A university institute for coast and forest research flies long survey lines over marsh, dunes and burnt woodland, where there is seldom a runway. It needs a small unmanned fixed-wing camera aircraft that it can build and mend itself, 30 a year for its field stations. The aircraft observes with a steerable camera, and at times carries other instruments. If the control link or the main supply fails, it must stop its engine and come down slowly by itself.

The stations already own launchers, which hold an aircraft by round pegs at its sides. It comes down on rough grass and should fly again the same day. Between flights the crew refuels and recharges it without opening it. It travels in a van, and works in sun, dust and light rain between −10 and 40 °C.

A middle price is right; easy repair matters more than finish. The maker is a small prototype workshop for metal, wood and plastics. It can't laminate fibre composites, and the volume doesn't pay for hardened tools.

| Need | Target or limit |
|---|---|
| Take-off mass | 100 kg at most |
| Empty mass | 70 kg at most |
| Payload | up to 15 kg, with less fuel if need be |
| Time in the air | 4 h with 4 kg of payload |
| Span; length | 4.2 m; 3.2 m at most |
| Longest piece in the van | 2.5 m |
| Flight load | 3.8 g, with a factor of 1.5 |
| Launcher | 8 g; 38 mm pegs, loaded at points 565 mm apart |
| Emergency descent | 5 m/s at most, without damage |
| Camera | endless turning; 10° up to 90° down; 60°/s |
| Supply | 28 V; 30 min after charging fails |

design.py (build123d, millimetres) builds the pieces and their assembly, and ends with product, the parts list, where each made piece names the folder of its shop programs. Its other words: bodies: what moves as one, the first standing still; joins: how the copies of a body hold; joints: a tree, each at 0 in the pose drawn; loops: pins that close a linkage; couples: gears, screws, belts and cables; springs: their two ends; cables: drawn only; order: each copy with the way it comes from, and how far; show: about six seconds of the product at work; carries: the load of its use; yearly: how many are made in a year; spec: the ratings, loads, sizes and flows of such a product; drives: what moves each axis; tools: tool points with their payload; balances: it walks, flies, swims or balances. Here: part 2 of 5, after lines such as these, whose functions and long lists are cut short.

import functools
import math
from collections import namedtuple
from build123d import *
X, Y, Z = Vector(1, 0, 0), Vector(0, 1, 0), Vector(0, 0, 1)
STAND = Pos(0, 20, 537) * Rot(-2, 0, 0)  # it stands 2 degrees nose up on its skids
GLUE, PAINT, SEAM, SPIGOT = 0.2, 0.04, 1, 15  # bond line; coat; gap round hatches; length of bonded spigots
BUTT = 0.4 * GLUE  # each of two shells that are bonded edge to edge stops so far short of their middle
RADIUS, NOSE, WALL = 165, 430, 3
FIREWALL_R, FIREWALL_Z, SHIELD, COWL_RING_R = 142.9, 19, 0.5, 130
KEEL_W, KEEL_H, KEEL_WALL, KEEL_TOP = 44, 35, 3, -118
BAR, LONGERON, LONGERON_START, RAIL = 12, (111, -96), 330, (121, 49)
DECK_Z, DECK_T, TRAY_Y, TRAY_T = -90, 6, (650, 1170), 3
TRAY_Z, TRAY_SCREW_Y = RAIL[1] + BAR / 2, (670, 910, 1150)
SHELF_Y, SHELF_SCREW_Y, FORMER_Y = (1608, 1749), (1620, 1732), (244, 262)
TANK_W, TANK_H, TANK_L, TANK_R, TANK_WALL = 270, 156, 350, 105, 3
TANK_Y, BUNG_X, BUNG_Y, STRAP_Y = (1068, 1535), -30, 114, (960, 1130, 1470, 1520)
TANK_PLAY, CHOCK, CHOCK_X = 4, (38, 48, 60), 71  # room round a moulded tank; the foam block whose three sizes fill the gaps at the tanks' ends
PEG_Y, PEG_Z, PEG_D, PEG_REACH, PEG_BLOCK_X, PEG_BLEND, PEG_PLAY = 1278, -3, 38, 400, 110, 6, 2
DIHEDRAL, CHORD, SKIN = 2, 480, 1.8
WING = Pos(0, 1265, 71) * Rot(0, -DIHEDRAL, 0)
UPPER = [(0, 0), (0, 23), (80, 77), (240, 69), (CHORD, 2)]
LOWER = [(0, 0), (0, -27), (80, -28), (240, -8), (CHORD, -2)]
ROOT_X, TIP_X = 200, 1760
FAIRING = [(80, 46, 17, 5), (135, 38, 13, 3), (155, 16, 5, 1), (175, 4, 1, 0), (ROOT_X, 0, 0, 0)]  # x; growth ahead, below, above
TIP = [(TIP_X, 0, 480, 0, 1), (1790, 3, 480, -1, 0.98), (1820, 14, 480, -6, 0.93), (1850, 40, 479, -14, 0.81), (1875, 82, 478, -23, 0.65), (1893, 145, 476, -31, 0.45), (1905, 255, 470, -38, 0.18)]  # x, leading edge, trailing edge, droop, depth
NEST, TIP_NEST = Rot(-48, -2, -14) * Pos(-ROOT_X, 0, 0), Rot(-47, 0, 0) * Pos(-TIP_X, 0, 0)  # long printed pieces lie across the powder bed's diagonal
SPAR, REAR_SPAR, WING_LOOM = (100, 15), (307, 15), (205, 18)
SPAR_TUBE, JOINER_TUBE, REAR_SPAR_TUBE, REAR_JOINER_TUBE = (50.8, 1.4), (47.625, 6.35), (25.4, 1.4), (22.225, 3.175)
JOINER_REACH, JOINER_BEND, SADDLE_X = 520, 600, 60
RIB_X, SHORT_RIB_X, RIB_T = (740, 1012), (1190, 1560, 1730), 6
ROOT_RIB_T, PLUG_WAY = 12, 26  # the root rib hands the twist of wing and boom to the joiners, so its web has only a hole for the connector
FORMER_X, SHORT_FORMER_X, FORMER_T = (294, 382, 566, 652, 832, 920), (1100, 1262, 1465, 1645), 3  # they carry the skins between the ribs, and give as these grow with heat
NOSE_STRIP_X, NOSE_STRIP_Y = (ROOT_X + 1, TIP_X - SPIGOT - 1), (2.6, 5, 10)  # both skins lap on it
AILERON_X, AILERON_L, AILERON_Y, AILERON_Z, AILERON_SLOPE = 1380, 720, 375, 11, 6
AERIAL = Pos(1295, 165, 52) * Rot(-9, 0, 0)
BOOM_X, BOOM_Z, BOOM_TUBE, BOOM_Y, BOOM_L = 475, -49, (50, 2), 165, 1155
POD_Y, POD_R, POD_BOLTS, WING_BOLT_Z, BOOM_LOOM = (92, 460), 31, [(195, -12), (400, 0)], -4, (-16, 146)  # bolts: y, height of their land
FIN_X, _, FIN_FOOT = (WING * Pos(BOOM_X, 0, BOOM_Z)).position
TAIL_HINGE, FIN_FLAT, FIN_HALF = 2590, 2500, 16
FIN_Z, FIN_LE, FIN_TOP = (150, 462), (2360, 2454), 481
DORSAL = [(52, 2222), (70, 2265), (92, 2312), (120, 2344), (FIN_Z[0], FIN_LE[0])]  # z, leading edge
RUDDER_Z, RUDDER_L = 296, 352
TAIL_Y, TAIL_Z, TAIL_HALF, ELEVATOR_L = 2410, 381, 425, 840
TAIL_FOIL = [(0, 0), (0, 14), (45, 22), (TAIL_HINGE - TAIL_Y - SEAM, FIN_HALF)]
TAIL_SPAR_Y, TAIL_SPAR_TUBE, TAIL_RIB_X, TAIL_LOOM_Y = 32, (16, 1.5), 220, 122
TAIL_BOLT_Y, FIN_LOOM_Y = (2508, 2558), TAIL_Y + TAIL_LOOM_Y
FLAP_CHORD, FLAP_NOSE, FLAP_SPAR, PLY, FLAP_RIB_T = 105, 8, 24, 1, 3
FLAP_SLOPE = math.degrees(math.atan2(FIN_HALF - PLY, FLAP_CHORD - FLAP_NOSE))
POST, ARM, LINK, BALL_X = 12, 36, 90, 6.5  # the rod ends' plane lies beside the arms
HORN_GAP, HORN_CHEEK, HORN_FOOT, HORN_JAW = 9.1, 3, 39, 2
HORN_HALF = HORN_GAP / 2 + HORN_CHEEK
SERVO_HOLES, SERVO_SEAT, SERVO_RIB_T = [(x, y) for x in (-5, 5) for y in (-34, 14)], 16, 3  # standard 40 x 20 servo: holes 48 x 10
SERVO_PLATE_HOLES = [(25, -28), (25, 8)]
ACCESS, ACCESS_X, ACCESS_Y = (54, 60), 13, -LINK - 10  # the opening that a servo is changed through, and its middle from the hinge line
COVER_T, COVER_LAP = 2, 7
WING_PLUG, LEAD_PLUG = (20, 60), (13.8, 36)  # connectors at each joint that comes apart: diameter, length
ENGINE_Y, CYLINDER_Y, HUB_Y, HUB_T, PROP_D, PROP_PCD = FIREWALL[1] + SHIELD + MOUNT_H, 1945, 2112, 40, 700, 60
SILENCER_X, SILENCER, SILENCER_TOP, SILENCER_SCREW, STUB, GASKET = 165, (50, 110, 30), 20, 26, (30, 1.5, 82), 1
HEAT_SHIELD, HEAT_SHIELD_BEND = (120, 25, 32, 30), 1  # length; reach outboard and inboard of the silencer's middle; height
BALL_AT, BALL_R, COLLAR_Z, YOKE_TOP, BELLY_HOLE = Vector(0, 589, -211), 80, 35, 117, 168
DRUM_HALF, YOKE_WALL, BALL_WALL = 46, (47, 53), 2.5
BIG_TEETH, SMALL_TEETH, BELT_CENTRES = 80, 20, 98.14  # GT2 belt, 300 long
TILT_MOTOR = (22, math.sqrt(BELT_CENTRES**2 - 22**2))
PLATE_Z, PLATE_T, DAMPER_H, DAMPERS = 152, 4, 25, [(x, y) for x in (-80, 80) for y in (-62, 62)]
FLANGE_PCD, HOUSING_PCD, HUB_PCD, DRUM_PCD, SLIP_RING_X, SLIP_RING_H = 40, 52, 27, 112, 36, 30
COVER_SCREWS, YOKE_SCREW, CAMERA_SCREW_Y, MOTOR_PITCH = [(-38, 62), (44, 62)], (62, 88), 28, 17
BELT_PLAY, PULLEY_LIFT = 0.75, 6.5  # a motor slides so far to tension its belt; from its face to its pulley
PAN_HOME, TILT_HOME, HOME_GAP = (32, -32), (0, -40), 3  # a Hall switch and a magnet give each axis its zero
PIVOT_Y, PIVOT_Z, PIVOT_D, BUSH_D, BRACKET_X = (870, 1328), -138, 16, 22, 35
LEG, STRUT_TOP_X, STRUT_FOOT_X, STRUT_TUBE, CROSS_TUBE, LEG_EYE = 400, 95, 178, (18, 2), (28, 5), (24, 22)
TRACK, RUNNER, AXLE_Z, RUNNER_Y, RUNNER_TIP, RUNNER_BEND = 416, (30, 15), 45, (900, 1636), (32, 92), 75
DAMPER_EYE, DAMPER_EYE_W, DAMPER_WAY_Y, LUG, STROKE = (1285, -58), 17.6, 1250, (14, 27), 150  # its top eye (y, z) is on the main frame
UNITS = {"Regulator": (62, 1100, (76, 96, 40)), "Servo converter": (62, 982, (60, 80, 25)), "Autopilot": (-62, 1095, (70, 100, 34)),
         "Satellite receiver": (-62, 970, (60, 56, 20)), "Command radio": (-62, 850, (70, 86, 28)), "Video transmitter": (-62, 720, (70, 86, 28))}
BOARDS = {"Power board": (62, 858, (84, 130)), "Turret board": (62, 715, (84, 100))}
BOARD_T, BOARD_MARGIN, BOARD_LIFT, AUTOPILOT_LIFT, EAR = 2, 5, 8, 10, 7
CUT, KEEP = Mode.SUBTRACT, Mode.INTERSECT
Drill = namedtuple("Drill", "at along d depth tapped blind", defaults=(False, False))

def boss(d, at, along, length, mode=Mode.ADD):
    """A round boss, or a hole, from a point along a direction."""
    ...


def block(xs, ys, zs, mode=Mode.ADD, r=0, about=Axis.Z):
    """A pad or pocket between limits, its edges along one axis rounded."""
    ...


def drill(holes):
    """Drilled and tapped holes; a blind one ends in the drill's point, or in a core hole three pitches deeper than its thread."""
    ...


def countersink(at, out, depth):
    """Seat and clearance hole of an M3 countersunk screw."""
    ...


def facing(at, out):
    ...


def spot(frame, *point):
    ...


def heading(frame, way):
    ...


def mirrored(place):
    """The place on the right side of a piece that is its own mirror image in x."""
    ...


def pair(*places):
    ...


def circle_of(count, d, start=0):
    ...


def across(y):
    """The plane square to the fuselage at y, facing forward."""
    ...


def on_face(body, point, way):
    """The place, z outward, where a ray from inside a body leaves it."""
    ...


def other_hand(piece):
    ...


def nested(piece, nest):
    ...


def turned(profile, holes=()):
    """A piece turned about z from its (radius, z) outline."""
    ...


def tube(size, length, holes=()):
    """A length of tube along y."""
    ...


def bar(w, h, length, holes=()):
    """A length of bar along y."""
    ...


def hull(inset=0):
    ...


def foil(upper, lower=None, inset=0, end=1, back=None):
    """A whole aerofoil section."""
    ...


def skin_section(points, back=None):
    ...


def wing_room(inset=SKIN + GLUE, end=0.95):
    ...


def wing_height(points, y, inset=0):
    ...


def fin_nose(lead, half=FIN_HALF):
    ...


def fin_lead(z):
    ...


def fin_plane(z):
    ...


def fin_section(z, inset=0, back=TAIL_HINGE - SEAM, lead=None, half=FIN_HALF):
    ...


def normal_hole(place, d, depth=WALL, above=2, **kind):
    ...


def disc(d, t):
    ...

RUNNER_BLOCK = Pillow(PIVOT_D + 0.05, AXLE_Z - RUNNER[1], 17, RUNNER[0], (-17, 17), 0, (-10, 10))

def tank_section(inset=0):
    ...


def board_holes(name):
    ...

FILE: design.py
def unit_feet(name):
    x, y, size = UNITS[name]
    return [(x + a, y + b * (size[1] / 2 + EAR)) for a in ((-25, 25) if name == "Autopilot" else (0,)) for b in (1, -1)]


BOARD_FEET = [(x + a, y + b) for name, (x, y, _) in BOARDS.items() for a, b in board_holes(name)]
TRAY_HOLES = [Drill((x, y, TRAY_Z + TRAY_T), -Z, 3, TRAY_T, True) for x, y in BOARD_FEET + [f for name in UNITS for f in unit_feet(name)]]


def make_equipment_tray():
    """It is closed, as a shield between the electrics and the front tank."""
    with BuildPart() as p:
        with BuildSketch(Plane.XY.offset(TRAY_Z)):
            with Locations((0, sum(TRAY_Y) / 2)):
                RectangleRounded(2 * RAIL[0] + 18, TRAY_Y[1] - TRAY_Y[0], 8)
            with Locations(*[(s * RAIL[0], y) for s in (1, -1) for y in TRAY_SCREW_Y]):
                Circle(2.25, mode=CUT)
        extrude(amount=TRAY_T)
        drill(TRAY_HOLES)
    return p.part


def make_payload_shelf():
    """Takes the share of the payload that balances what stands on the camera deck; it is slotted for straps."""
    with BuildPart() as p:
        with BuildSketch(Plane.XY.offset(TRAY_Z)):
            with Locations((0, sum(SHELF_Y) / 2)):
                RectangleRounded(2 * RAIL[0] + 18, SHELF_Y[1] - SHELF_Y[0], 8)
                with GridLocations(150, 70, 2, 2):
                    SlotOverall(30, 5, rotation=90, mode=CUT)
            with Locations(*[(s * RAIL[0], y) for s in (1, -1) for y in SHELF_SCREW_Y]):
                Circle(2.25, mode=CUT)
        extrude(amount=TRAY_T)
    return p.part


def board(name):
    with BuildPart() as p:
        with BuildSketch():
            Rectangle(*BOARDS[name][2])
            with Locations(*board_holes(name)):
                Circle(1.6, mode=CUT)
        extrude(amount=BOARD_T)
    return p.part


def make_power_board():
    return board("Power board")


def make_turret_board():
    return board("Turret board")


def tank_body(inset=0):
    with BuildPart() as p:
        with BuildSketch(across(0)):
            add(tank_section(inset))
        extrude(amount=TANK_L / 2 - inset, both=True)
        fillet([e for f in p.faces().filter_by(Axis.Y) for e in f.edges()], 20 - inset)
    return p.part


TANK_HOLES = [Drill((BUNG_X, BUNG_Y, KEEL_TOP + TANK_H + 2), -Z, 30, TANK_WALL + 5)]


def make_fuel_tank():
    with BuildPart() as p:
        add(tank_body())
        add(tank_body(TANK_WALL), mode=CUT)
        drill(TANK_HOLES)
    return p.part


def make_tank_chock():
    """Rigid foam between a tank's end and a frame: a pair takes the full tank's 760 N at launch."""
    return bar(CHOCK[0], CHOCK[1], CHOCK[2])


PEG_TUBE = (PEG_D, 3)
PEG_PLUG = [(0, -12), (15.4, -12), (15.9, -11.5), (15.9, 0), (19, 0), (19, 2), (17.5, 3.5), (0, 3.5)]


def make_launch_peg():
    return tube(PEG_TUBE, 2 * PEG_REACH)


def make_peg_collar():
    """The blend round a peg's root."""
    bore, lip = PEG_D / 2 + PEG_PLAY, 1
    neck, rim = bore + lip, bore + lip + PEG_BLEND
    with BuildPart() as p:
        with BuildSketch(Plane.XZ):
            with BuildLine():
                Polyline((neck, lip + PEG_BLEND), (bore, lip + PEG_BLEND), (bore, -PEG_BLEND), (rim, -PEG_BLEND), (rim, lip))
                RadiusArc((rim, lip), (neck, lip + PEG_BLEND), PEG_BLEND)
            make_face()
        revolve(axis=Axis.Z)
        boss(2 * RADIUS + GLUE, (-rim - 1, -PEG_Z, -RADIUS), X, 2 * rim + 2, CUT)
    return p.part


def make_peg_plug():
    return turned(PEG_PLUG)


# Wing

def joiner(size, holes=()):
    """A tube with the dihedral bent into its middle."""
    tip = Vector(JOINER_REACH, 0).rotate(Axis.Z, DIHEDRAL)
    with BuildPart() as p:
        with BuildLine(Plane.XZ) as path:
            FilletPolyline((-tip.X, tip.Y), (0, 0), (tip.X, tip.Y), radius=JOINER_BEND)
        with BuildSketch(Plane((-tip.X, 0, tip.Y), x_dir=Y, z_dir=(tip.X, 0, -tip.Y))):
            Circle(size[0] / 2)
            Circle(size[0] / 2 - size[1], mode=CUT)
        sweep(path=path.line)
        drill(holes)
    return p.part


# Each wing is bolted through its rear spar, so that the main spar has no hole
JOINER_HOLES = [Drill(s.position, heading(s, Z), 6, REAR_JOINER_TUBE[1] + 1, True) for s in pair(Rot(0, -DIHEDRAL, 0) * Pos(BOOM_X - REAR_SPAR[1] * math.tan(math.radians(DIHEDRAL)), 0, -REAR_JOINER_TUBE[0] / 2 - 0.5))]
SPAR_X, REAR_SPAR_X = (ROOT_X + 1, SHORT_RIB_X[-1] + 6), (ROOT_X + 1, RIB_X[-1] + 6)
SPAR_HOLES = [Drill((0, BOOM_X - REAR_SPAR_X[0], -REAR_SPAR_TUBE[0] / 2 - 0.5), Z, 6.6, 6)]


def make_main_joiner():
    return joiner(JOINER_TUBE)


def make_rear_joiner():
    return joiner(REAR_JOINER_TUBE, JOINER_HOLES)


def make_main_spar():
    return tube(SPAR_TUBE, SPAR_X[1] - SPAR_X[0])


def make_rear_spar():
    return tube(REAR_SPAR_TUBE, REAR_SPAR_X[1] - REAR_SPAR_X[0], SPAR_HOLES)


@functools.cache
def root_fairing():
    with BuildPart() as p:
        loft([Plane.YZ.offset(x) * foil([(-a, 0), (-a, 23 + up), (80 - a, 77 + up), (240, 69 + up), (CHORD, 2)],
                                        [(-a, 0), (-a, -27 - down), (80 - a, -28 - down), (240, -8 - down), (CHORD, -2 - down / 4)]) for x, a, down, up in FAIRING])
        with Locations(WING.inverse()):
            add(hull(-GLUE), mode=CUT)
        extrude(Plane.YZ.offset(ROOT_X - 4) * wing_room(3.5, 0.9), 150, dir=-X, mode=CUT)
        for (y, z), d in ((SPAR, JOINER_TUBE[0] + 0.6), (REAR_SPAR, REAR_JOINER_TUBE[0] + 0.6), (WING_LOOM, WING_PLUG[0] + 0.3)):
            boss(d, (ROOT_X, y, z), -X, 150, CUT)
    return p.part


def make_left_root_fairing():
    return nested(root_fairing(), NEST)


def make_right_root_fairing():
    return nested(other_hand(root_fairing()), mirrored(NEST))


def tip_section(x, lead, trail, droop, depth, inset=0):
    shrunk = lambda points, s: [(lead + inset + (trail - lead - 9 * inset) * u / CHORD, droop + v * depth - s * inset * 1.2 * (0 < k < 4) + s * (0.6 if k == 4 else 0) * (1 - depth)) for k, (u, v) in enumerate(points)]
    upper, lower = shrunk(UPPER, 1), shrunk(LOWER, -1)
    a, b = Edge.make_bezier(*upper), Edge.make_bezier(*lower)
    return Plane.YZ.offset(x) * Face(Wire([a, Edge.make_line(a @ 1, b @ 1), b]))


@functools.cache
def wing_tip():
    with BuildPart() as p:
        loft([tip_section(*row) for row in TIP])
        extrude(Plane.YZ.offset(TIP_X) * wing_room(end=0.97), SPIGOT, dir=-X)
        loft([tip_section(x, lead + 4, trail - 32, droop + 0.3, depth * 0.92, 2.6) for x, lead, trail, droop, depth in [(TIP_X - 20, *TIP[0][1:]), *TIP[1:5]]], mode=CUT)
    return p.part


def make_left_wing_tip():
    return nested(wing_tip(), TIP_NEST)


def make_right_wing_tip():
    return nested(other_hand(wing_tip()), mirrored(TIP_NEST))


AILERON = Pos(AILERON_X, AILERON_Y, AILERON_Z) * Rot(-AILERON_SLOPE, 0, 0)  # its hinge line, in the wing


def aileron_bay(upper):
    with BuildSketch() as s:
        with Locations((AILERON_X, AILERON_Y - SEAM)):
            Rectangle(AILERON_L + 4, 130, align=(Align.CENTER, Align.MIN))
        fillet(s.vertices().group_by(Axis.Y)[0], 6.5 if upper else 3)
    return s.sketch


def arm_slot(x, y):
    """The way of a servo's arm through a cover."""
    with BuildSketch() as s:
        with Locations((x, y)):
            RectangleRounded(14, 44, 4)
    return s.sketch


def access(x, y, lap=0):
    """The opening beside a servo or, with its lap, the cover over it."""
    with BuildSketch() as s:
        with Locations((x, y)):
            RectangleRounded(ACCESS[0] + 2 * lap, ACCESS[1] + 4 * lap, 4 + lap)
    return s.sketch


def cover_holes(screws, depth):
    return [normal_hole(s, 3.4, depth, 3) for s in screws]


def wing_body(inset=0):
    return extrude(Plane.YZ.offset(-50) * foil(UPPER, LOWER, inset), 100, dir=X, mode=Mode.PRIVATE)


COVER_PITCH = ACCESS[1] + 2 * COVER_LAP
FAIRING_AT = Pos(AILERON_X + 4, 0, 0)
FAIRING_SCREWS = [on_face(wing_body(), (x, AILERON_Y + ACCESS_Y + s * COVER_PITCH / 2, 10), -Z) for x, s in ((0, -1), (-32, 1), (32, 1))]
AILERON_ACCESS = access(AILERON_X + ACCESS_X, AILERON_Y + ACCESS_Y)
UPPER_SKIN_HOLES = [Drill(spot(AERIAL, 0, 0, 8), -heading(AERIAL, Z), 16.3, 16)]
LOWER_SKIN_HOLES = [Drill((BOOM_X + x, y, -25), Z, d, 25) for x, y, d in ((0, REAR_SPAR[0], 13), (*BOOM_LOOM, 14), *[(0, y, 17) for y, _ in POD_BOLTS])]
LOWER_SKIN_HOLES += cover_holes([FAIRING_AT * s for s in FAIRING_SCREWS], SKIN)


@functools.cache
def wing_skin(upper, aerial=False):
    with BuildPart() as p:
        loft([Plane.YZ.offset(x) * skin_section(UPPER if upper else LOWER) for x in (ROOT_X + 0.5, TIP_X - GLUE)], ruled=True)
        split(bisect_by=across(CHORD - 0.6))
        extrude(Pos(0, 0, -60) * aileron_bay(upper), 140, mode=CUT)
        if not upper:
            extrude(AILERON_ACCESS, 60, both=True, mode=CUT)
            drill(LOWER_SKIN_HOLES)
        drill(UPPER_SKIN_HOLES * aerial)
    return p.part


def make_left_upper_skin():
    return wing_skin(True, True)


def make_right_upper_skin():
    return other_hand(wing_skin(True))


def make_left_lower_skin():
    return wing_skin(False)


def make_right_lower_skin():
    return other_hand(wing_skin(False))


def servo_window(y, z=0):
    """A servo's case passes through the rib; it lies ahead of its output at y."""
    with Locations((y - 10, z)):
        Rectangle(41, 20.6, mode=CUT)


def servo_taps(y, z=0):
    return [Drill((SERVO_RIB_T / 2, y + b, z + a), -X, 3, SERVO_RIB_T, True) for a, b in SERVO_HOLES]


def wing_rib(t, short=False, servo=False, root=False, lands=(), holes=()):
    with BuildPart() as p:
        with BuildSketch(Plane.YZ):
            add(wing_room())
            split(bisect_by=Plane.YZ.offset(AILERON_Y - SEAM - POST - 0.1 if short else 430), keep=Keep.BOTTOM)
            split(bisect_by=Plane.YZ.offset(NOSE_STRIP_Y[-1] + 0.1))
            for (y, z), d in ((SPAR, SPAR_TUBE[0] + 0.2), ((42, 9), 28), *[(REAR_SPAR, REAR_SPAR_TUBE[0] + 0.2)] * (not servo)):
                with Locations((y, z)):
                    Circle(d / 2, mode=CUT)
            if root:
                with Locations(WING_LOOM):
                    Circle(PLUG_WAY / 2, mode=CUT)
            else:
                with Locations((WING_LOOM[0] - 15 * servo, WING_LOOM[1] + 2)):
                    SlotOverall(90 if servo else 120, 34, mode=CUT)
            if servo:
                servo_window(AILERON_Y - LINK, AILERON_Z)
            for y, z in lands:
                with Locations((y, z)):
                    Rectangle(20, 10, align=(Align.CENTER, Align.MAX), mode=CUT)
        extrude(amount=t / 2, both=True)
        drill(holes)
    return p.part


BOOM_RIB_HOLES = [Drill((0, REAR_SPAR[0], WING_BOLT_Z), Z, 6.6, 8), *[Drill((0, y, z), Z, 6, 25, True) for y, z in POD_BOLTS]]
WING_SERVO_HOLES = servo_taps(AILERON_Y - LINK, AILERON_Z)


def make_root_rib():
    return wing_rib(ROOT_RIB_T, root=True)


def make_wing_rib():
    return wing_rib(RIB_T)


def make_short_rib():
    return wing_rib(RIB_T, short=True)


def make_wing_former():
    return wing_rib(FORMER_T)


def make_short_former():
    return wing_rib(FORMER_T, short=True)


NOSE_STRIP = [(y, wing_height(points, y, SKIN + GLUE / 2)) for points, ys in ((UPPER, NOSE_STRIP_Y[::-1]), (LOWER, NOSE_STRIP_Y)) for y in ys]


def make_nose_strip():
    with BuildPart() as p:
        with BuildSketch(Plane.YZ):
            Polygon(*NOSE_STRIP, align=None)
        extrude(amount=(NOSE_STRIP_X[1] - NOSE_STRIP_X[0]) / 2, both=True)
    return p.part


def make_wing_servo_rib():
    return wing_rib(SERVO_RIB_T, short=True, servo=True, holes=WING_SERVO_HOLES)


def make_boom_rib():
    return wing_rib(12, lands=[(REAR_SPAR[0], WING_BOLT_Z), *POD_BOLTS], holes=BOOM_RIB_HOLES)


def hinge_spots(length):
    return [k * (length - 80) / 6 for k in (-3, -1, 1, 3)]


def hinge_holes(length, y, way, depth):
    """Seats of four pinned hinges, each with room for its knuckle."""
    return [Drill((x, y, 0), way, d, deep, blind=d > 6) for x in hinge_spots(length) for d, deep in ((9, 4.5), (5.1, depth))]


def post_outline(wing):
    """The section of the strip that carries a surface's hinges, from the hinge line."""
    ys = (-SEAM - POST, -SEAM)
    height = lambda points, y, s: wing_height(points, AILERON_Y + y, SKIN + GLUE) - AILERON_Z if wing else s * (FIN_HALF - SKIN - GLUE / 2)
    return [*[(y, height(LOWER, y, -1)) for y in ys], *[(y, height(UPPER, y, 1)) for y in ys[::-1]]]


POSTS = {"aileron": (AILERON_L + 4, AILERON_L), "elevator": (2 * TAIL_HALF, ELEVATOR_L), "rudder": (2 * (FIN_Z[1] - RUDDER_Z), RUDDER_L)}  # its length, and the surface's


def post(kind):
    length, flap_length = POSTS[kind]
    with BuildPart() as p:
        with BuildSketch(Plane.YZ):
            Polygon(*post_outline(kind == "aileron"), align=None)
        extrude(amount=length / 2, both=True)
        drill(hinge_holes(flap_length, -SEAM, -Y, POST))
    return p.part


def make_aileron_spar():
    return post("aileron")


def make_elevator_spar():
    return post("elevator")


def make_fin_post():
    return post("rudder")


def flap_core(y):
    """Half the depth of a surface between its skins."""
    return (FLAP_CHORD - y) * math.tan(math.radians(FLAP_SLOPE))


def flap_wedge(front, back, more=0):
    return [(y, s * (flap_core(y) + more)) for s, ys in ((-1, (front, back)), (1, (back, front))) for y in ys]


FLAP = [(0, 0), *flap_wedge(FLAP_NOSE, FLAP_SPAR)]


def flap_holes(length):
    return hinge_holes(length, 0, Y, FLAP_SPAR)


def flap(length):
    """A surface's nose, which is its spar."""
    with BuildPart() as p:
        with BuildSketch(Plane.YZ):
            Polygon(*FLAP, align=None)
        extrude(amount=length / 2, both=True)
        drill(flap_holes(length))
    return p.part


def make_aileron():
    return flap(AILERON_L)


def make_elevator():
    return flap(ELEVATOR_L)


def make_rudder():
    return flap(RUDDER_L)


def flap_skin(length):
    """Either side of a surface, notched for the horn."""
    with BuildPart() as p:
        with BuildSketch():
            Rectangle(length, (FLAP_CHORD - FLAP_NOSE) / math.cos(math.radians(FLAP_SLOPE)) - GLUE, align=(Align.CENTER, Align.MIN))
            with Locations((BALL_X, 0)):
                Rectangle(2 * HORN_HALF + GLUE, 2 * (HORN_FOOT + 1), mode=CUT)
        extrude(amount=PLY / 2, both=True)
    return p.part


def make_aileron_skin():
    return flap_skin(AILERON_L)


def make_elevator_skin():
    return flap_skin(ELEVATOR_L)


def make_rudder_skin():
    return flap_skin(RUDDER_L)


def make_flap_rib():
    with BuildPart() as p:
        with BuildSketch(Plane.YZ):
            Polygon(*flap_wedge(FLAP_SPAR, FLAP_CHORD - 13), align=None)
        extrude(amount=FLAP_RIB_T / 2, both=True)
    return p.part


def make_horn():
    """A fork over the hinge line, which holds the rod end's ball in double shear. Its foot straddles the spar, and is bonded between the skins"""
    back, face = FLAP_NOSE + HORN_FOOT, lambda y: -flap_core(y) - PLY
    with BuildPart() as p:
        with BuildSketch(Plane.YZ):
            Polygon((3, -ARM - 5.5), (back, face(back)), (11, face(11)), (8, -22), (-4, -ARM + 5), align=None)
            with Locations((0, -ARM)):
                Circle(6.5)
                Circle(1.55, mode=CUT)
        extrude(amount=HORN_HALF, both=True)
        block((-HORN_GAP / 2, HORN_GAP / 2), (-20, back), (-2 * ARM, -FIN_HALF - 4), CUT)
        for section, half in ((flap_wedge(FLAP_NOSE + 3, back, HORN_JAW), HORN_HALF), (flap_wedge(FLAP_SPAR, back + 14, -GLUE / 2), HORN_HALF + 6)):
            with BuildSketch(Plane.YZ):
                Polygon(*section, align=None)
            extrude(amount=half, both=True)
        with BuildSketch(Plane.YZ):
            Polygon(*flap_wedge(0, FLAP_SPAR + GLUE / 2, GLUE / 4), align=None)
            with Locations((FLAP_SPAR + 14, 0)):
                Circle(7)
        extrude(amount=20, both=True, mode=CUT)
    return p.part


def make_servo_fairing():
    """Covers the aileron's arm and pushrod under the wing; its flange closes the servo's opening."""
    with BuildPart() as p:
        extrude(access(0, AILERON_Y + ACCESS_Y, COVER_LAP).moved(Pos(ACCESS_X - 4, 0, 0)), -30)
        mirror(about=Plane.YZ)
        add(wing_body(-GLUE - COVER_T), mode=KEEP)
        for inset, mode in ((0, Mode.ADD), (3.5, CUT)):
            with BuildPart(mode=mode) as body:
                with BuildSketch(Plane.YZ):
                    Polygon((248 + 1.5 * inset, 0), (262 + inset, -46 + inset), (368 + inset, -46 + inset), (368 + inset, 0), align=None)
                extrude(amount=18 - inset, both=True)
                fillet([e for e in body.edges() if e.center().Z < -1 and e.center().Y < 360], 9 - inset)
        add(wing_body(-GLUE), mode=CUT)
        drill(cover_holes(FAIRING_SCREWS, 0))
    return p.part


def make_aerial_socket():
    """Bonded to both skins, so that the aerial's drag doesn't bend one"""
    x, y, _ = AERIAL.position
    with BuildPart() as p:
        block((x - 25, x + 25), (y - 30, y + 30), (-30, 70), r=4)
        block((x - 30, x + 30), (y - 25, y + 25), (-6, 42), CUT, r=8, about=Axis.X)
        boss(22, spot(AERIAL, 0, 0, -12), heading(AERIAL, Z), 14)
        extrude(Plane.YZ.offset(x - 40) * wing_room(), 80, dir=X, mode=KEEP)
        boss(16, AERIAL.position, heading(AERIAL, Z), 8)
        boss(16, AERIAL.position, -heading(AERIAL, Z), 4)
        boss(10, spot(AERIAL, 0, 0, 8), -heading(AERIAL, Z), 22, CUT)
    return p.part


# Booms and tail

def make_boom_pod():
    with BuildPart() as p:
        front = POD_Y[0] + 62
        with BuildSketch(across(front)):
            with Locations((0, BOOM_Z)):
                Circle(POD_R)
                Rectangle(2 * POD_R, -BOOM_Z + 5, align=(Align.CENTER, Align.MIN))
        extrude(amount=front - POD_Y[1])
        for y, half, low in ((front, POD_R, BOOM_Z), (front - 18, 29, BOOM_Z + 2), (front - 36, 22, BOOM_Z + 4), (front - 52, 13, -34), (POD_Y[0], 5, -21)):
            with BuildSketch(across(y)):
                with Locations((0, low)):
                    Circle(half)
                    Rectangle(2 * half, 5 - low, align=(Align.CENTER, Align.MIN))
        loft()
        extrude(Plane.YZ.offset(-40) * foil(UPPER, LOWER, -GLUE), 80, dir=X, mode=CUT)
        block((-40, 40), (POD_Y[0] - 5, POD_Y[1] + 5), (0.5, 10), CUT)
        block((-24, 24), (BOOM_LOOM[1] - 9, BOOM_Y - 4), (BOOM_Z - 8, 0), CUT, r=6)
        block((-26, 26), (POD_BOLTS[0][0] + 20, POD_BOLTS[1][0] - 20), (BOOM_Z, 0), CUT, r=8)
        for y, z in POD_BOLTS:
            boss(16, (0, y, z), -Z, z + 22)
            boss(6.6, (0, y, z), -Z, 90, CUT)
            boss(18.5, (0, y, BOOM_Z - POD_R + 2), -Z, 4, CUT)
        boss(BOOM_TUBE[0] + 0.3, (0, BOOM_Y, BOOM_Z), Y, 400, CUT)
        boss(BOOM_TUBE[0] - 6, (0, BOOM_Y, BOOM_Z), -Y, 8, CUT)
    return p.part


BOOM_START = spot(WING, 0, BOOM_Y, 0).Y
BOOM_HOLES = [*[Drill((0, y - BOOM_Y, -26), Z, 6.6, 52) for y, _ in POD_BOLTS], Drill((0, FIN_LOOM_Y - BOOM_START, 26), -Z, 18, 10)]


def make_boom():
    return tube(BOOM_TUBE, BOOM_L, BOOM_HOLES)


def make_boom_plug():
    """Fills the boom where a bolt clamps it, with a way for the leads and their plugs on either side"""
    with BuildPart() as p:
        boss(BOOM_TUBE[0] - 2 * BOOM_TUBE[1] - 2 * GLUE, Y * -15, Y, 30)
        chamfer(p.edges().filter_by(GeomType.CIRCLE), 1)
        boss(7, Z * -25, Z, 50, CUT)
        for s in (1, -1):
            boss(15, (s * 13, -15, 0), Y, 30, CUT)
    return p.part


def make_fin_root():
    """Sleeve on the boom, and the curved foot of the fin."""
    sleeve = BOOM_TUBE[0] / 2 + 3
    with BuildPart() as p:
        loft([fin_section(z, lead=lead) for z, lead in DORSAL])
        with BuildSketch(Plane.XY.offset(FIN_FOOT)):
            Polygon((0, DORSAL[0][1] - 8), (sleeve - 1.8, DORSAL[0][1] - 8), (sleeve, DORSAL[0][1] + 30), (sleeve, TAIL_HINGE - SEAM), (0, TAIL_HINGE - SEAM), align=None)
        revolve(axis=Axis((0, 0, FIN_FOOT), Y))
        loft([fin_section(z, SKIN + GLUE, TAIL_HINGE - SEAM - POST - GLUE) for z in (FIN_Z[0], FIN_Z[0] + SPIGOT)])
        loft([fin_section(z, back=TAIL_HINGE - 20, lead=lead + 16, half=FIN_HALF - 4.5) for z, lead in (*DORSAL, (FIN_Z[0] + 20, FIN_LE[0] + 7))], mode=CUT)
        boss(BOOM_TUBE[0] + 0.3, (0, DORSAL[0][1] - 10, FIN_FOOT), Y, 400, CUT)
        block((-14.25, 14.25), (TAIL_HINGE - SEAM - POST - 0.15, TAIL_HINGE), (2 * RUDDER_Z - FIN_Z[1], FIN_Z[0] + 1), CUT)
    return p.part


def make_tail_cone():
    """Closes the boom, and carries the fin's trailing edge below the rudder."""
    with BuildPart() as p:
        with BuildSketch():
            with BuildLine():
                end = BOOM_START + BOOM_L - TAIL_HINGE
                cone = Spline((28, -SEAM + 0.1), (21, 55), (3, FLAP_CHORD), tangents=[Y, (-0.5, 0.87)])
                Polyline(cone @ 1, (0, FLAP_CHORD), (0, 60), (20, 20), (20, end - 15), (22.85, end - 15), (22.85, -SEAM + 0.1), cone @ 0)
            make_face()
        revolve(axis=Axis.Y)
        with BuildSketch(Plane.XY.offset(24)):
            Polygon((FIN_HALF - 2, -SEAM + 0.1), (1, FLAP_CHORD - 1), (-1, FLAP_CHORD - 1), (2 - FIN_HALF, -SEAM + 0.1), align=None)
        extrude(amount=RUDDER_Z - RUDDER_L / 2 - 2 - FIN_FOOT - 24)
        with BuildSketch():
            Polygon((8, 50), (1, FLAP_CHORD - 1), (-1, FLAP_CHORD - 1), (-8, 50), (0, 30), align=None)
        extrude(amount=25)
    return p.part


def make_fin_cap():
    with BuildPart() as p:
        top = FIN_Z[1] + 0.1
        loft([fin_section(top + (FIN_TOP - top) * h, lead=FIN_LE[1] + lead, half=FIN_HALF * w) for h, lead, w in ((0, 0, 1), (0.45, 3, 0.92), (0.8, 9, 0.65), (1, 20, 0.25))])
        loft([fin_section(z, SKIN + GLUE, TAIL_HINGE - SEAM - POST - GLUE, FIN_LE[1]) for z in (top - 12, top)])
    return p.part


def fin_body(inset=0):
    return Solid.make_loft([fin_section(z, inset).outer_wire() for z in FIN_Z], True)


def fin_access(lap=0):
    return Plane((0, 0, RUDDER_Z), x_dir=-Z, z_dir=X) * access(ACCESS_X, TAIL_HINGE + ACCESS_Y, lap)


FIN_COVER_SCREWS = [on_face(fin_body(), (0, TAIL_HINGE + ACCESS_Y + s * COVER_PITCH / 2, RUDDER_Z - ACCESS_X), X) for s in (-1, 1)]


def fin_holes(inner):
    holes = [(y, TAIL_Z, 6.6) for y in TAIL_BOLT_Y] + [(FIN_LOOM_Y, TAIL_Z, 15), (TAIL_HINGE - LINK, RUDDER_Z, 38)] * inner
    return [Drill((FIN_HALF + 1, y, z), -X, d, 5) for y, z, d in holes] + cover_holes(FIN_COVER_SCREWS, SKIN) * (not inner)


@functools.cache
def fin_skin(inner):
    """The half of a fin toward +x."""
    with BuildPart() as p:
        loft([fin_plane(z) * skin_section(fin_nose(fin_lead(z)), TAIL_HINGE - SEAM) for z in (FIN_Z[0] + BUTT, FIN_Z[1])], ruled=True)
        if not inner:
            extrude(fin_access(), 20, mode=CUT)
        drill(fin_holes(inner))
    return p.part


def make_left_outer_fin_skin():
    return fin_skin(False)


def make_left_inner_fin_skin():
    return other_hand(fin_skin(True))


def make_right_outer_fin_skin():
    return other_hand(fin_skin(False))


def make_right_inner_fin_skin():
    return fin_skin(True)


def make_left_fin_cover():
    """Closes the rudder servo's opening in the outer skin"""
    with BuildPart() as p:
        extrude(fin_access(COVER_LAP), 20)
        add(fin_body(-GLUE - COVER_T), mode=KEEP)
        add(fin_body(-GLUE), mode=CUT)
        drill(cover_holes(FIN_COVER_SCREWS, 0))
    return p.part


def make_right_fin_cover():
    return other_hand(make_left_fin_cover())


FIN_SERVO_HOLES = servo_taps(TAIL_HINGE - LINK)


def make_fin_rib():
    with BuildPart() as p:
        with BuildSketch(Plane.YZ):
            add(foil(fin_nose(fin_lead(RUDDER_Z + SERVO_SEAT + SERVO_RIB_T)), inset=SKIN + GLUE, back=TAIL_HINGE - SEAM - POST - 0.1))
            servo_window(TAIL_HINGE - LINK)
            with Locations((FIN_LOOM_Y + 8, 0)):
                SlotOverall(34, 16, mode=CUT)
        extrude(amount=SERVO_RIB_T / 2, both=True)
        drill(FIN_SERVO_HOLES)
    return p.part


FIN_BLOCK_Y = FIN_FLAT - 3
FIN_BLOCK = (2 * (FIN_HALF - SKIN - 0.1), 30, TAIL_HINGE - SEAM - POST - 0.1 - FIN_BLOCK_Y)
FIN_BLOCK_HOLES = [*[Drill((FIN_BLOCK[0] / 2, y - FIN_BLOCK_Y, 0), -X, d, FIN_BLOCK[0]) for y, d in ((TAIL_BOLT_Y[0], 6.6), (TAIL_BOLT_Y[1], 6.6), (FIN_LOOM_Y, 15))],
                   Drill((0, FIN_LOOM_Y - FIN_BLOCK_Y, -15), Z, 18, 30)]


def make_fin_block():
    return bar(*FIN_BLOCK, FIN_BLOCK_HOLES)


def make_fin_plate():
    """Its window lets the servo's arm drop off its spline, so that the servo can come out."""
    with BuildPart() as p:
        with BuildSketch():
            RectangleRounded(54, 46, 4)
            with Locations((-5, 0)):
                RectangleRounded(16, 34, 3, mode=CUT)
        extrude(amount=1)
    return p.part


TAIL_SKIN_HOLES = [Drill((0, TAIL_HINGE - TAIL_Y - LINK - 10, 25), -Z, 18, 14)]
TAIL_SLOPE = math.degrees(math.atan2(FIN_HALF - SKIN, TAIL_FOIL[-1][0] - SKIN))  # the servo's opening is square to the line over both edges of the skin
TAIL_ACCESS_Y = TAIL_HINGE - TAIL_Y + ACCESS_Y
TAIL_ACCESS = access(-ACCESS_X, TAIL_ACCESS_Y + FIN_HALF * math.sin(math.radians(TAIL_SLOPE)))  # the lower skin is drawn outside up


def tail_body(inset=0):
    return extrude(Plane.YZ.offset(-60) * foil(TAIL_FOIL, inset=inset), 120, dir=X, mode=Mode.PRIVATE)


TAIL_COVER_SCREWS = [on_face(tail_body(), (-22, TAIL_ACCESS_Y + s * COVER_PITCH / 2, 0), Z) for s in (-1, 1)]


@functools.cache
def tail_skin(upper):
    with BuildPart() as p:
        loft([Plane.YZ.offset(x) * skin_section(TAIL_FOIL) for x in (-TAIL_HALF, TAIL_HALF)], ruled=True)
        if upper:
            drill(TAIL_SKIN_HOLES)
        else:
            extrude(Rot(TAIL_SLOPE, 0, 0) * TAIL_ACCESS, 30, mode=CUT)
            drill(cover_holes(TAIL_COVER_SCREWS, SKIN))
    return p.part


def make_upper_tail_skin():
    return tail_skin(True)


def make_lower_tail_skin():
    return tail_skin(False)


def make_tail_cover():
    """Closes the elevator servo's opening in the lower skin"""
    with BuildPart() as p:
        extrude(access(-ACCESS_X, TAIL_ACCESS_Y, COVER_LAP), 30)
        add(tail_body(-GLUE - COVER_T), mode=KEEP)
        add(tail_body(-GLUE), mode=CUT)
        extrude(arm_slot(0, TAIL_HINGE - TAIL_Y - LINK), 30, mode=CUT)
        drill(cover_holes(TAIL_COVER_SCREWS, 0))
    return p.part


TAIL_SERVO_HOLES = servo_taps(TAIL_HINGE - TAIL_Y - LINK)


def tail_rib(t, servo):
    with BuildPart() as p:
        with BuildSketch(Plane.YZ):
            add(foil(TAIL_FOIL, inset=SKIN + GLUE))
            split(bisect_by=Plane.YZ.offset(TAIL_FOIL[-1][0] - POST - 0.1), keep=Keep.BOTTOM)
            with Locations((TAIL_SPAR_Y, 0)):
                Circle(TAIL_SPAR_TUBE[0] / 2 + 0.1, mode=CUT)
            with Locations((TAIL_LOOM_Y + 10, 0)):
                SlotOverall(40, 16, mode=CUT)
            if servo:
                servo_window(TAIL_HINGE - TAIL_Y - LINK)
        extrude(amount=t / 2, both=True)
        drill(TAIL_SERVO_HOLES * servo)
    return p.part


def make_tail_rib():
    return tail_rib(RIB_T, False)


def make_tail_servo_rib():
    return tail_rib(SERVO_RIB_T, True)


def make_tail_spar():
    return tube(TAIL_SPAR_TUBE, 2 * (TAIL_HALF + SPIGOT))

@functools.cache
def tail_saddle():
    """The tailplane's end, bedded on the fin; it takes two bolts."""
    with BuildPart() as p:
        extrude(Plane.YZ.offset(TAIL_HALF + 0.1) * foil(TAIL_FOIL), FIN_X - TAIL_HALF - 0.1, dir=X)
        extrude(Plane.YZ.offset(TAIL_HALF + 0.1) * foil(TAIL_FOIL, inset=SKIN + GLUE, end=0.96), SPIGOT, dir=-X)
        with Locations((FIN_X, -TAIL_Y, -TAIL_Z)):
            add(Solid.make_loft([fin_section(z, -GLUE, TAIL_HINGE + 10).outer_wire() for z in FIN_Z], True), mode=CUT)
        boss(TAIL_SPAR_TUBE[0] + 0.3, (TAIL_HALF + SPIGOT + 0.5, TAIL_SPAR_Y, 0), -X, 40, CUT)
        block((TAIL_HALF - 20, FIN_X - FIN_HALF - 10), (48, 86), (-11, 11), CUT, r=6, about=Axis.X)
        boss(14, (FIN_X, TAIL_LOOM_Y, 0), -X, 80, CUT)
        for y in TAIL_BOLT_Y:
            boss(8, (FIN_X - FIN_HALF, y - TAIL_Y, 0), -X, 18, CUT)
    return p.part


def make_left_tail_saddle():
    return tail_saddle()


def make_right_tail_saddle():
    return other_hand(tail_saddle())


def make_tail_blister():
    """Closes the hole over the elevator's servo."""
    with BuildPart() as p:
        with BuildSketch(Plane.XY.offset(14)):
            with Locations((0, TAIL_SKIN_HOLES[0].at[1])):
                Ellipse(18, 34)
                Ellipse(12, 28, mode=CUT)
            split(bisect_by=Plane.YZ)
        revolve(axis=Axis((0, 0, 14), Y))
        block((-20, 20), (0, 180), (-20, 15), CUT)
        extrude(Plane.YZ.offset(-20) * foil(TAIL_FOIL, inset=-2 * BUTT), 40, dir=X, mode=CUT)
    return p.part


# Engine bay

SERVO_PLATE_TAPS = [Drill((x, y, 0), -Z, 3, SERVO_RIB_T, True) for x, y in SERVO_HOLES]


def make_servo_plate():
    """Carries the throttle's servo on the engine, and the latch's on the nose frame"""
    with BuildPart() as p:
        with BuildSketch():
            with Locations((8, -10)):
                RectangleRounded(48, 60, 5)
            with Locations((0, -10)):
                Rectangle(20.6, 41, mode=CUT)
            with Locations(*SERVO_PLATE_HOLES):
                Circle(2.15, mode=CUT)
        extrude(amount=-SERVO_RIB_T)
        drill(SERVO_PLATE_TAPS)
    return p.part


SILENCER_WALL, SILENCER_R, SLEEVE = 1.5, 3, (8, 1)
SILENCER_HOLES = [Drill((0, 0, 0.5), -Z, 24, 4), Drill((0, 0, -SILENCER[2] - 0.5), Z, STUB[0] - 2 * STUB[1], 4),
                  *[Drill((0, s * SILENCER_SCREW, 0.5), -Z, SLEEVE[0] + 0.1, SILENCER[2] + 1) for s in (1, -1)]]


def make_silencer():
    with BuildPart() as p:
        with BuildSketch(across(0)):
            with Locations((0, -SILENCER[2] / 2)):
                RectangleRounded(SILENCER[0], SILENCER[2], SILENCER_R)
                offset(amount=-SILENCER_WALL, mode=CUT)
        extrude(amount=SILENCER[1] / 2, both=True)
        drill(SILENCER_HOLES)
    return p.part


def make_silencer_end():
    with BuildPart() as p:
        with BuildSketch():
            RectangleRounded(SILENCER[0] - 1, SILENCER[2] - 1, SILENCER_R - 0.5)
        extrude(amount=SILENCER_WALL)
    return p.part


def make_silencer_sleeve():
    return tube(SLEEVE, SILENCER[2])


def make_exhaust_stub():
    return tube(STUB[:2], STUB[2])


HEAT_SHIELD_HOLES = [(0, STUB[0] + 6), (SILENCER_SCREW, 5.5), (-SILENCER_SCREW, 5.5)]


def make_heat_shield():
    """Stands between a silencer and the cowl, with air on both sides"""
    length, outboard, inboard, height = HEAT_SHIELD
    with BuildPart() as p:
        with BuildSketch(Plane.YZ) as s:
            Polygon((-outboard, 0), (inboard, 0), (inboard, height), (inboard - SHIELD, height), (inboard - SHIELD, SHIELD), (-outboard, SHIELD), align=None)
            for corner, r in (((inboard, 0), HEAT_SHIELD_BEND + SHIELD), ((inboard - SHIELD, SHIELD), HEAT_SHIELD_BEND)):
                fillet(s.vertices().sort_by_distance(corner)[0], r)
        extrude(amount=length / 2, both=True)
        drill(Drill((x, 0, 0), Z, d, SHIELD) for x, d in HEAT_SHIELD_HOLES)
    return p.part


def make_crush_plate():
    with BuildPart() as p:
        with BuildSketch():
            Circle(41)
            Circle(10, mode=CUT)
            with PolarLocations(PROP_PCD / 2, 6):
                Circle(3.3, mode=CUT)
        extrude(amount=6)
    return p.part


# Camera ball

def turret_body(inset=0):
    with BuildPart() as p:
        with BuildSketch(Plane.XZ):
            Circle(BALL_R - inset)
            with Locations((0, COLLAR_Z + inset)):
                Rectangle(2 * (BALL_R - inset), YOKE_TOP - COLLAR_Z - 2 * inset, align=(Align.CENTER, Align.MIN))
            split(bisect_by=Plane.YZ, keep=Keep.BOTTOM)
        revolve(axis=Axis.Z)
    return p.part


def ball(r):
    return Solid.make_sphere(r).rotate(Axis.Y, 90)


TILT_SEAT = (24.04, 5)  # bored for bearing 6802, which is bonded in


def make_yoke_half():
    """Half of the collar with one arm; two make the yoke."""
    inner, outer = YOKE_WALL
    y, z = YOKE_SCREW
    with BuildPart() as p:
        add(turret_body())
        block((0, outer), (-90, 90), (-90, 130), KEEP)
        with BuildPart(mode=CUT):
            add(ball(BALL_R + 1))
            with BuildPart():
                boss(2 * BALL_R - 7, (0, 0, 56), Z, YOKE_TOP - 6 - 56)
                add(ball(BALL_R + 3.5), mode=CUT)
                for s in (1, -1):
                    block((-1, 12), sorted((s * (y - 6), s * 90)), (z - 6, z + 6), CUT)
                for a, b in COVER_SCREWS:
                    boss(9, (inner - 4, a, b), X, 5, CUT)
            block((-1, inner), (-90, 90), (-90, 130), KEEP)
        boss(TILT_SEAT[0], (inner, 0, 0), X, TILT_SEAT[1], CUT)
        boss(21.5, (inner, 0, 0), X, 7, CUT)
        boss(25 + 2 * BELT_PLAY, (inner - 1, *TILT_MOTOR), X, 3, CUT)
        boss(7 + 2 * BELT_PLAY, (inner, *TILT_MOTOR), X, 7, CUT)
        for s in (1, -1):
            boss(3 + 2 * BELT_PLAY, (inner, TILT_MOTOR[0] + s * MOTOR_PITCH / 2, TILT_MOTOR[1]), X, 7, CUT)
        boss(5.2, (inner, *TILT_HOME), X, 7, CUT)
        boss(10, (*PAN_HOME, YOKE_TOP), Z, PLATE_Z - HOME_GAP - YOKE_TOP)
        boss(6.3, (*PAN_HOME, PLATE_Z - HOME_GAP), -Z, 3, CUT)
        boss(12, (inner - 2, -14, 98), X, 9, CUT)
        boss(16, (0, 0, YOKE_TOP), -Z, 7, CUT)
        for a, b in COVER_SCREWS:
            boss(4, (outer, a, b), -X, 7, CUT)
        for a, b in circle_of(4, FLANGE_PCD, 45):
            boss(4, (a, b, YOKE_TOP), -Z, 6, CUT)
        boss(4, (0, -y, z), X, 9, CUT)
        boss(3.4, (0, y, z), X, 6, CUT)
        boss(6.5, (6, y, z), X, 60, CUT)
    return p.part


def make_yoke_cover():
    with BuildPart() as p:
        add(turret_body())
        with BuildPart(mode=CUT):
            add(turret_body(BALL_WALL))
            for a, b in COVER_SCREWS:
                boss(9, (YOKE_WALL[1], a, b), X, 30, CUT)
        block((YOKE_WALL[1], 90), (-90, 90), (-90, 130), KEEP)
        for a, b in COVER_SCREWS:
            boss(3.4, (YOKE_WALL[1], a, b), X, 5, CUT)
            boss(6.2, (YOKE_WALL[1] + 4, a, b), X, 30, CUT)
    return p.part


DRUM_LID_R, WINDOW_Y = 62, 73


def make_camera_drum():
    with BuildPart() as p:
        add(ball(BALL_R))
        with BuildPart(mode=CUT):
            add(ball(BALL_R - BALL_WALL))
            block((-DRUM_HALF + 6, DRUM_HALF - 3), (-90, 90), (-90, 90), KEEP)
            boss(2 * DRUM_LID_R - 5, (-DRUM_HALF, 0, 0), X, 7)
            boss(52, (0, WINDOW_Y - 3, 0), Y, 12, CUT)
            for y, z in circle_of(3, DRUM_PCD, 60):
                with BuildSketch(Plane.YZ.offset(-DRUM_HALF)):
                    SlotArc(Edge.make_line((y, z), (1.3 * y, 1.3 * z)), 9)
                extrude(amount=11, mode=CUT)
            for s in (1, -1):
                boss(9, (25, s * CAMERA_SCREW_Y, 0), X, 25, CUT)
            boss(10, (DRUM_HALF - 5, *TILT_HOME), X, 5, CUT)
        block((-DRUM_HALF, DRUM_HALF), (-90, 90), (-90, 90), KEEP)
        boss(2 * DRUM_LID_R + 0.3, (-DRUM_HALF, 0, 0), X, 3, CUT)
        boss(17.7, (DRUM_HALF, 0, 0), -X, 4, CUT)
        boss(6.3, (DRUM_HALF, *TILT_HOME), -X, 3, CUT)
        boss(46.3, (0, WINDOW_Y, 0), Y, 10, CUT)
        boss(40, (0, WINDOW_Y, 0), -Y, 5, CUT)
        for y, z in circle_of(3, DRUM_PCD, 60):
            boss(4, (-DRUM_HALF, y, z), X, 9, CUT)
        for y, z in circle_of(3, HUB_PCD, 90):
            countersink((DRUM_HALF, y, z), X, 4)
        for s in (1, -1):
            countersink((DRUM_HALF, s * CAMERA_SCREW_Y, 0), X, 22)
    return p.part


DRUM_LID_SCREWS = circle_of(3, DRUM_PCD, 60) + circle_of(3, HUB_PCD, 90)


def make_drum_lid():
    with BuildPart() as p:
        boss(2 * DRUM_LID_R, (-DRUM_HALF, 0, 0), X, 3)
        boss(17.7, (-DRUM_HALF, 0, 0), X, 3, CUT)
        for y, z in DRUM_LID_SCREWS:
            countersink((-DRUM_HALF, y, z), -X, 3)
    return p.part


def make_ball_window():
    return disc(46, 2)


# Turned pieces of the turret, with the journals and seats of bearings 6802 and 6805
TIGHT = 0.01 / 2  # k6 and N7, on the radius; shoulders and a nut hold the rings besides
TILT_HUB = [(4, 0), (17, 0), (17, 3), (8.75, 3), (8.75, 7), (7.5 + TIGHT, 7), (7.5 + TIGHT, 29.5), (7, 30), (4, 30)]
TILT_HUB_HOLES = [Drill((x, y, 3), -Z, 3, 3, True) for x, y in circle_of(3, HUB_PCD, 90)]
PAN_SHAFT = [(6.05, 0), (25, 0), (25, 4), (14.25, 4), (14.25, 12), (12.5 + TIGHT, 12), (12.5 + TIGHT, 55), (11.4, 55), (11.4, 58), (12.5, 58), (12.5, 66), (11.5, 67), (6.05, 67)]
PAN_SHAFT_HOLES = [Drill((x, y, 4), -Z, 3.4, 4) for x, y in circle_of(4, FLANGE_PCD, 45)]
PAN_HOUSING = [(16.75, -25), (22, -25), (22, -8), (30, -8), (30, 0), (19, 0), (18.5 - TIGHT, -0.5), (18.5 - TIGHT, -23), (16.75, -23)]
PAN_HOUSING_HOLES = [Drill((x, y, 0), -Z, 3, 8, True) for x, y in circle_of(4, HOUSING_PCD, 45)]
OUTER_SPACER, INNER_SPACER, PULLEY_SPACER = [[(a, 0), (b, 0), (b, h), (a, h)] for a, b, h in ((16.75, 18.45, 9), (12.55, 14.25, 9), (12.55, 14.25, PULLEY_LIFT))]


def make_tilt_hub():
    return turned(TILT_HUB, TILT_HUB_HOLES)


def make_pan_shaft():
    return turned(PAN_SHAFT, PAN_SHAFT_HOLES)


def make_pan_housing():
    return turned(PAN_HOUSING, PAN_HOUSING_HOLES)


def make_outer_spacer():
    return turned(OUTER_SPACER)


def make_inner_spacer():
    return turned(INNER_SPACER)


def make_pulley_spacer():
    return turned(PULLEY_SPACER)


PLATE_SCREWS = circle_of(4, HOUSING_PCD, 45)
CAMERA_PLATE_HOLES = [Drill((*PAN_HOME, PLATE_T), -Z, 5.1, PLATE_T), *[Drill((s * SLIP_RING_X, 0, PLATE_T), -Z, 3, PLATE_T, True) for s in (1, -1)],
                      *[Drill((s * MOTOR_PITCH / 2, BELT_CENTRES, PLATE_T), -Z, 3 + 2 * BELT_PLAY, PLATE_T) for s in (1, -1)]]


def make_camera_plate():
    with BuildPart() as p:
        with BuildSketch() as s:
            edge = [(92, -74), (92, 74), (22, BELT_CENTRES + 18)]
            Polygon(*edge, *[(-x, y) for x, y in edge[::-1]], align=None)
            fillet(s.vertices(), 10)
            for d, spots in ((33.5, [(0, 0)]), (7 + 2 * BELT_PLAY, [(0, BELT_CENTRES)]), (5.5, DAMPERS), (34, [(62, 0), (-62, 0), (0, -50)])):
                with Locations(*spots):
                    Circle(d / 2, mode=CUT)
        extrude(amount=PLATE_T)
        drill(CAMERA_PLATE_HOLES)
        for x, y in PLATE_SCREWS:
            countersink((x, y, PLATE_T), Z, PLATE_T)
    return p.part


# Skids

def leg_frame(y):
    """A leg's place in the world: it hangs along -z from its pivot."""
    top = spot(STAND, 0, y, PIVOT_Z)
    return Pos(top) * Rot(math.degrees(math.acos((top.Z - AXLE_Z) / LEG)), 0, 0)


LEGS = [leg_frame(y) for y in PIVOT_Y]
FEET = [spot(leg, 0, 0, -LEG) for leg in LEGS]
STRUT_L = math.hypot(LEG, STRUT_FOOT_X - STRUT_TOP_X)
STRUT_LEAN = math.degrees(math.atan2(STRUT_FOOT_X - STRUT_TOP_X, LEG))
STRUT_ACROSS = X.rotate(Axis.Z, STRUT_LEAN)
STRUT_NOTCHES = [Drill(Y * y - STRUT_ACROSS * 20, STRUT_ACROSS, d, 40) for y, d in ((0, LEG_EYE[0]), (STRUT_L, CROSS_TUBE[0]))]
CROSS_HALF = (TRACK - RUNNER[0]) / 2 - 3.2
SHAFT_HALF = STRUT_TOP_X + LEG_EYE[1] / 2
LEG_EYE_PROFILE = [(8.55, 0), (12, 0), (12, LEG_EYE[1]), (8.55, LEG_EYE[1]), (8.05, LEG_EYE[1] - 0.5), (8.05, 0.5)]
AXLE_SPIGOT = CROSS_TUBE[0] / 2 - CROSS_TUBE[1] - 0.15
LEG_AXLE = [(0, -15), (AXLE_SPIGOT - 0.5, -15), (AXLE_SPIGOT, -14.5), (AXLE_SPIGOT, 0), (13, 0), (13, 3), (8, 3), (8, 32.9), (7.5, 33.4), (0, 33.4)]
LEG_AXLE_HOLES = [Drill((0, 0, 33.4), -Z, 8, 18, True, True)]
BUSH_HALF = SHAFT_HALF - LEG_EYE[1] - 0.2
PIVOT_BUSH = [(8.05, 0.5), (8.55, 0), (BUSH_D / 2, 0), (BUSH_D / 2, 2 * BUSH_HALF), (8.55, 2 * BUSH_HALF), (8.05, 2 * BUSH_HALF - 0.5)]
PIVOT_SHAFT_HOLES = [Drill((0, y, 0), Y * s, 8, 18, True, True) for y, s in ((0, 1), (2 * SHAFT_HALF, -1))]


def make_leg_strut():
    return tube(STRUT_TUBE, STRUT_L, STRUT_NOTCHES)


def make_cross_tube():
    return tube(CROSS_TUBE, 2 * CROSS_HALF)


def make_leg_eye():
    return turned(LEG_EYE_PROFILE)


def make_leg_axle():
    return turned(LEG_AXLE, LEG_AXLE_HOLES)


def make_pivot_bush():
    """One bore for the whole shaft. It lies in the keel, and lines up both brackets before they are bolted"""
    return turned(PIVOT_BUSH)


def make_pivot_shaft():
    with BuildPart() as p:
        with BuildSketch(across(0)):
            Circle(PIVOT_D / 2)
        extrude(amount=-2 * SHAFT_HALF)
        drill(PIVOT_SHAFT_HOLES)
    return p.part


LUG_HOLES = [Drill((2, *LUG), -X, 8.1, 4)]


def make_strut_lug():
    with BuildPart() as p:
        with BuildSketch(Plane.YZ):
            SlotArc(Edge.make_line((LUG[0] / 4, LUG[1] / 4), LUG), 22)
            Circle(CROSS_TUBE[0] / 2 + 0.1, mode=CUT)
            split(bisect_by=Plane((LUG[0] / 4, LUG[1] / 4, 0), z_dir=(*LUG, 0)))
        extrude(amount=2, both=True)
        drill(LUG_HOLES)
    return p.part


RUNNER_SCREW_Y = [foot.Y + z for foot in FEET for z in RUNNER_BLOCK.bolts]


def make_runner():
    angle, length = RUNNER_TIP
    with BuildPart() as p:
        with BuildLine(Plane.YZ) as path:
            flat = Line((RUNNER_Y[1], RUNNER[1] / 2), (RUNNER_Y[0], RUNNER[1] / 2))
            bend = JernArc(flat @ 1, flat % 1, RUNNER_BEND, -angle)
            Line(bend @ 1, bend @ 1 + (bend % 1) * length)
        with BuildSketch(across(RUNNER_Y[1])):
            with Locations((0, RUNNER[1] / 2)):
                Rectangle(*RUNNER)
        sweep(path=path.line)
        with Locations(*[facing((0, y, 0), -Z) for y in RUNNER_SCREW_Y]):
            CounterSinkHole(3.3, 6.75, RUNNER[1], 90)
    return p.part


# Bought parts, to their sizes

@functools.cache
def screw(kind, d, length):
    """ISO 4762 cap, ISO 7380 button, ISO 10642 countersunk, ISO 4026 set, or a pan-head tapping screw."""
    r, tip = d / 2, 0.12 * min(d, 5)
    cap = {3: 2.75, 4: 3.5, 5: 4.25, 6: 5, 8: 6.5, 10: 8}.get(d)
    head = {"ISO4762": lambda: [(r, 0), (cap, 0), (cap, 0.9 * d), (cap - 0.1 * d, d), (0, d)],
            "ISO7380": lambda: [(r, 0), (0.875 * d + 0.2, 0), (0.875 * d + 0.2, 0.08 * d), (0.7 * d, 0.35 * d), (0.38 * d, 0.55 * d), (0, 0.55 * d)],
            "ISO10642": lambda: [(r, -0.62 * d), (1.12 * d, 0), (0, 0)], "ISO4026": lambda: [(r, 0), (0, 0)],
            "TAPPING": lambda: [(r, 0), (0.95 * d, 0), (0.95 * d, 0.48 * d), (0.62 * d, 0.83 * d), (0, 0.83 * d)]}[kind]()
    point = [(0, -length), (0.1 * d, -length), (r, 0.8 * d - length)] if kind == "TAPPING" else [(0, -length), (r - tip, -length), (r, tip - length)]
    with BuildPart() as p:
        add(turned(point + head))
        with BuildSketch(Plane.XY.offset(head[-1][1])):
            RegularPolygon(0.4 * d if kind == "ISO4762" else 0.28 * d, 6, major_radius=False)
        extrude(amount=-0.4 * d, mode=CUT)
    return p.part


def ring(bore, outside, h):
    return turned([(bore / 2, 0), (outside / 2, 0), (outside / 2, h), (bore / 2, h)])


def nut(d, flats, h):
    with BuildPart() as p:
        with BuildSketch():
            RegularPolygon(flats / 2, 6, major_radius=False)
            Circle(d / 2, mode=CUT)
        extrude(amount=h)
    return p.part


def insert(d, outside, length):
    return turned([(d / 2, -length), (outside / 2, -length), (outside / 2, 0), (d / 2, 0)])
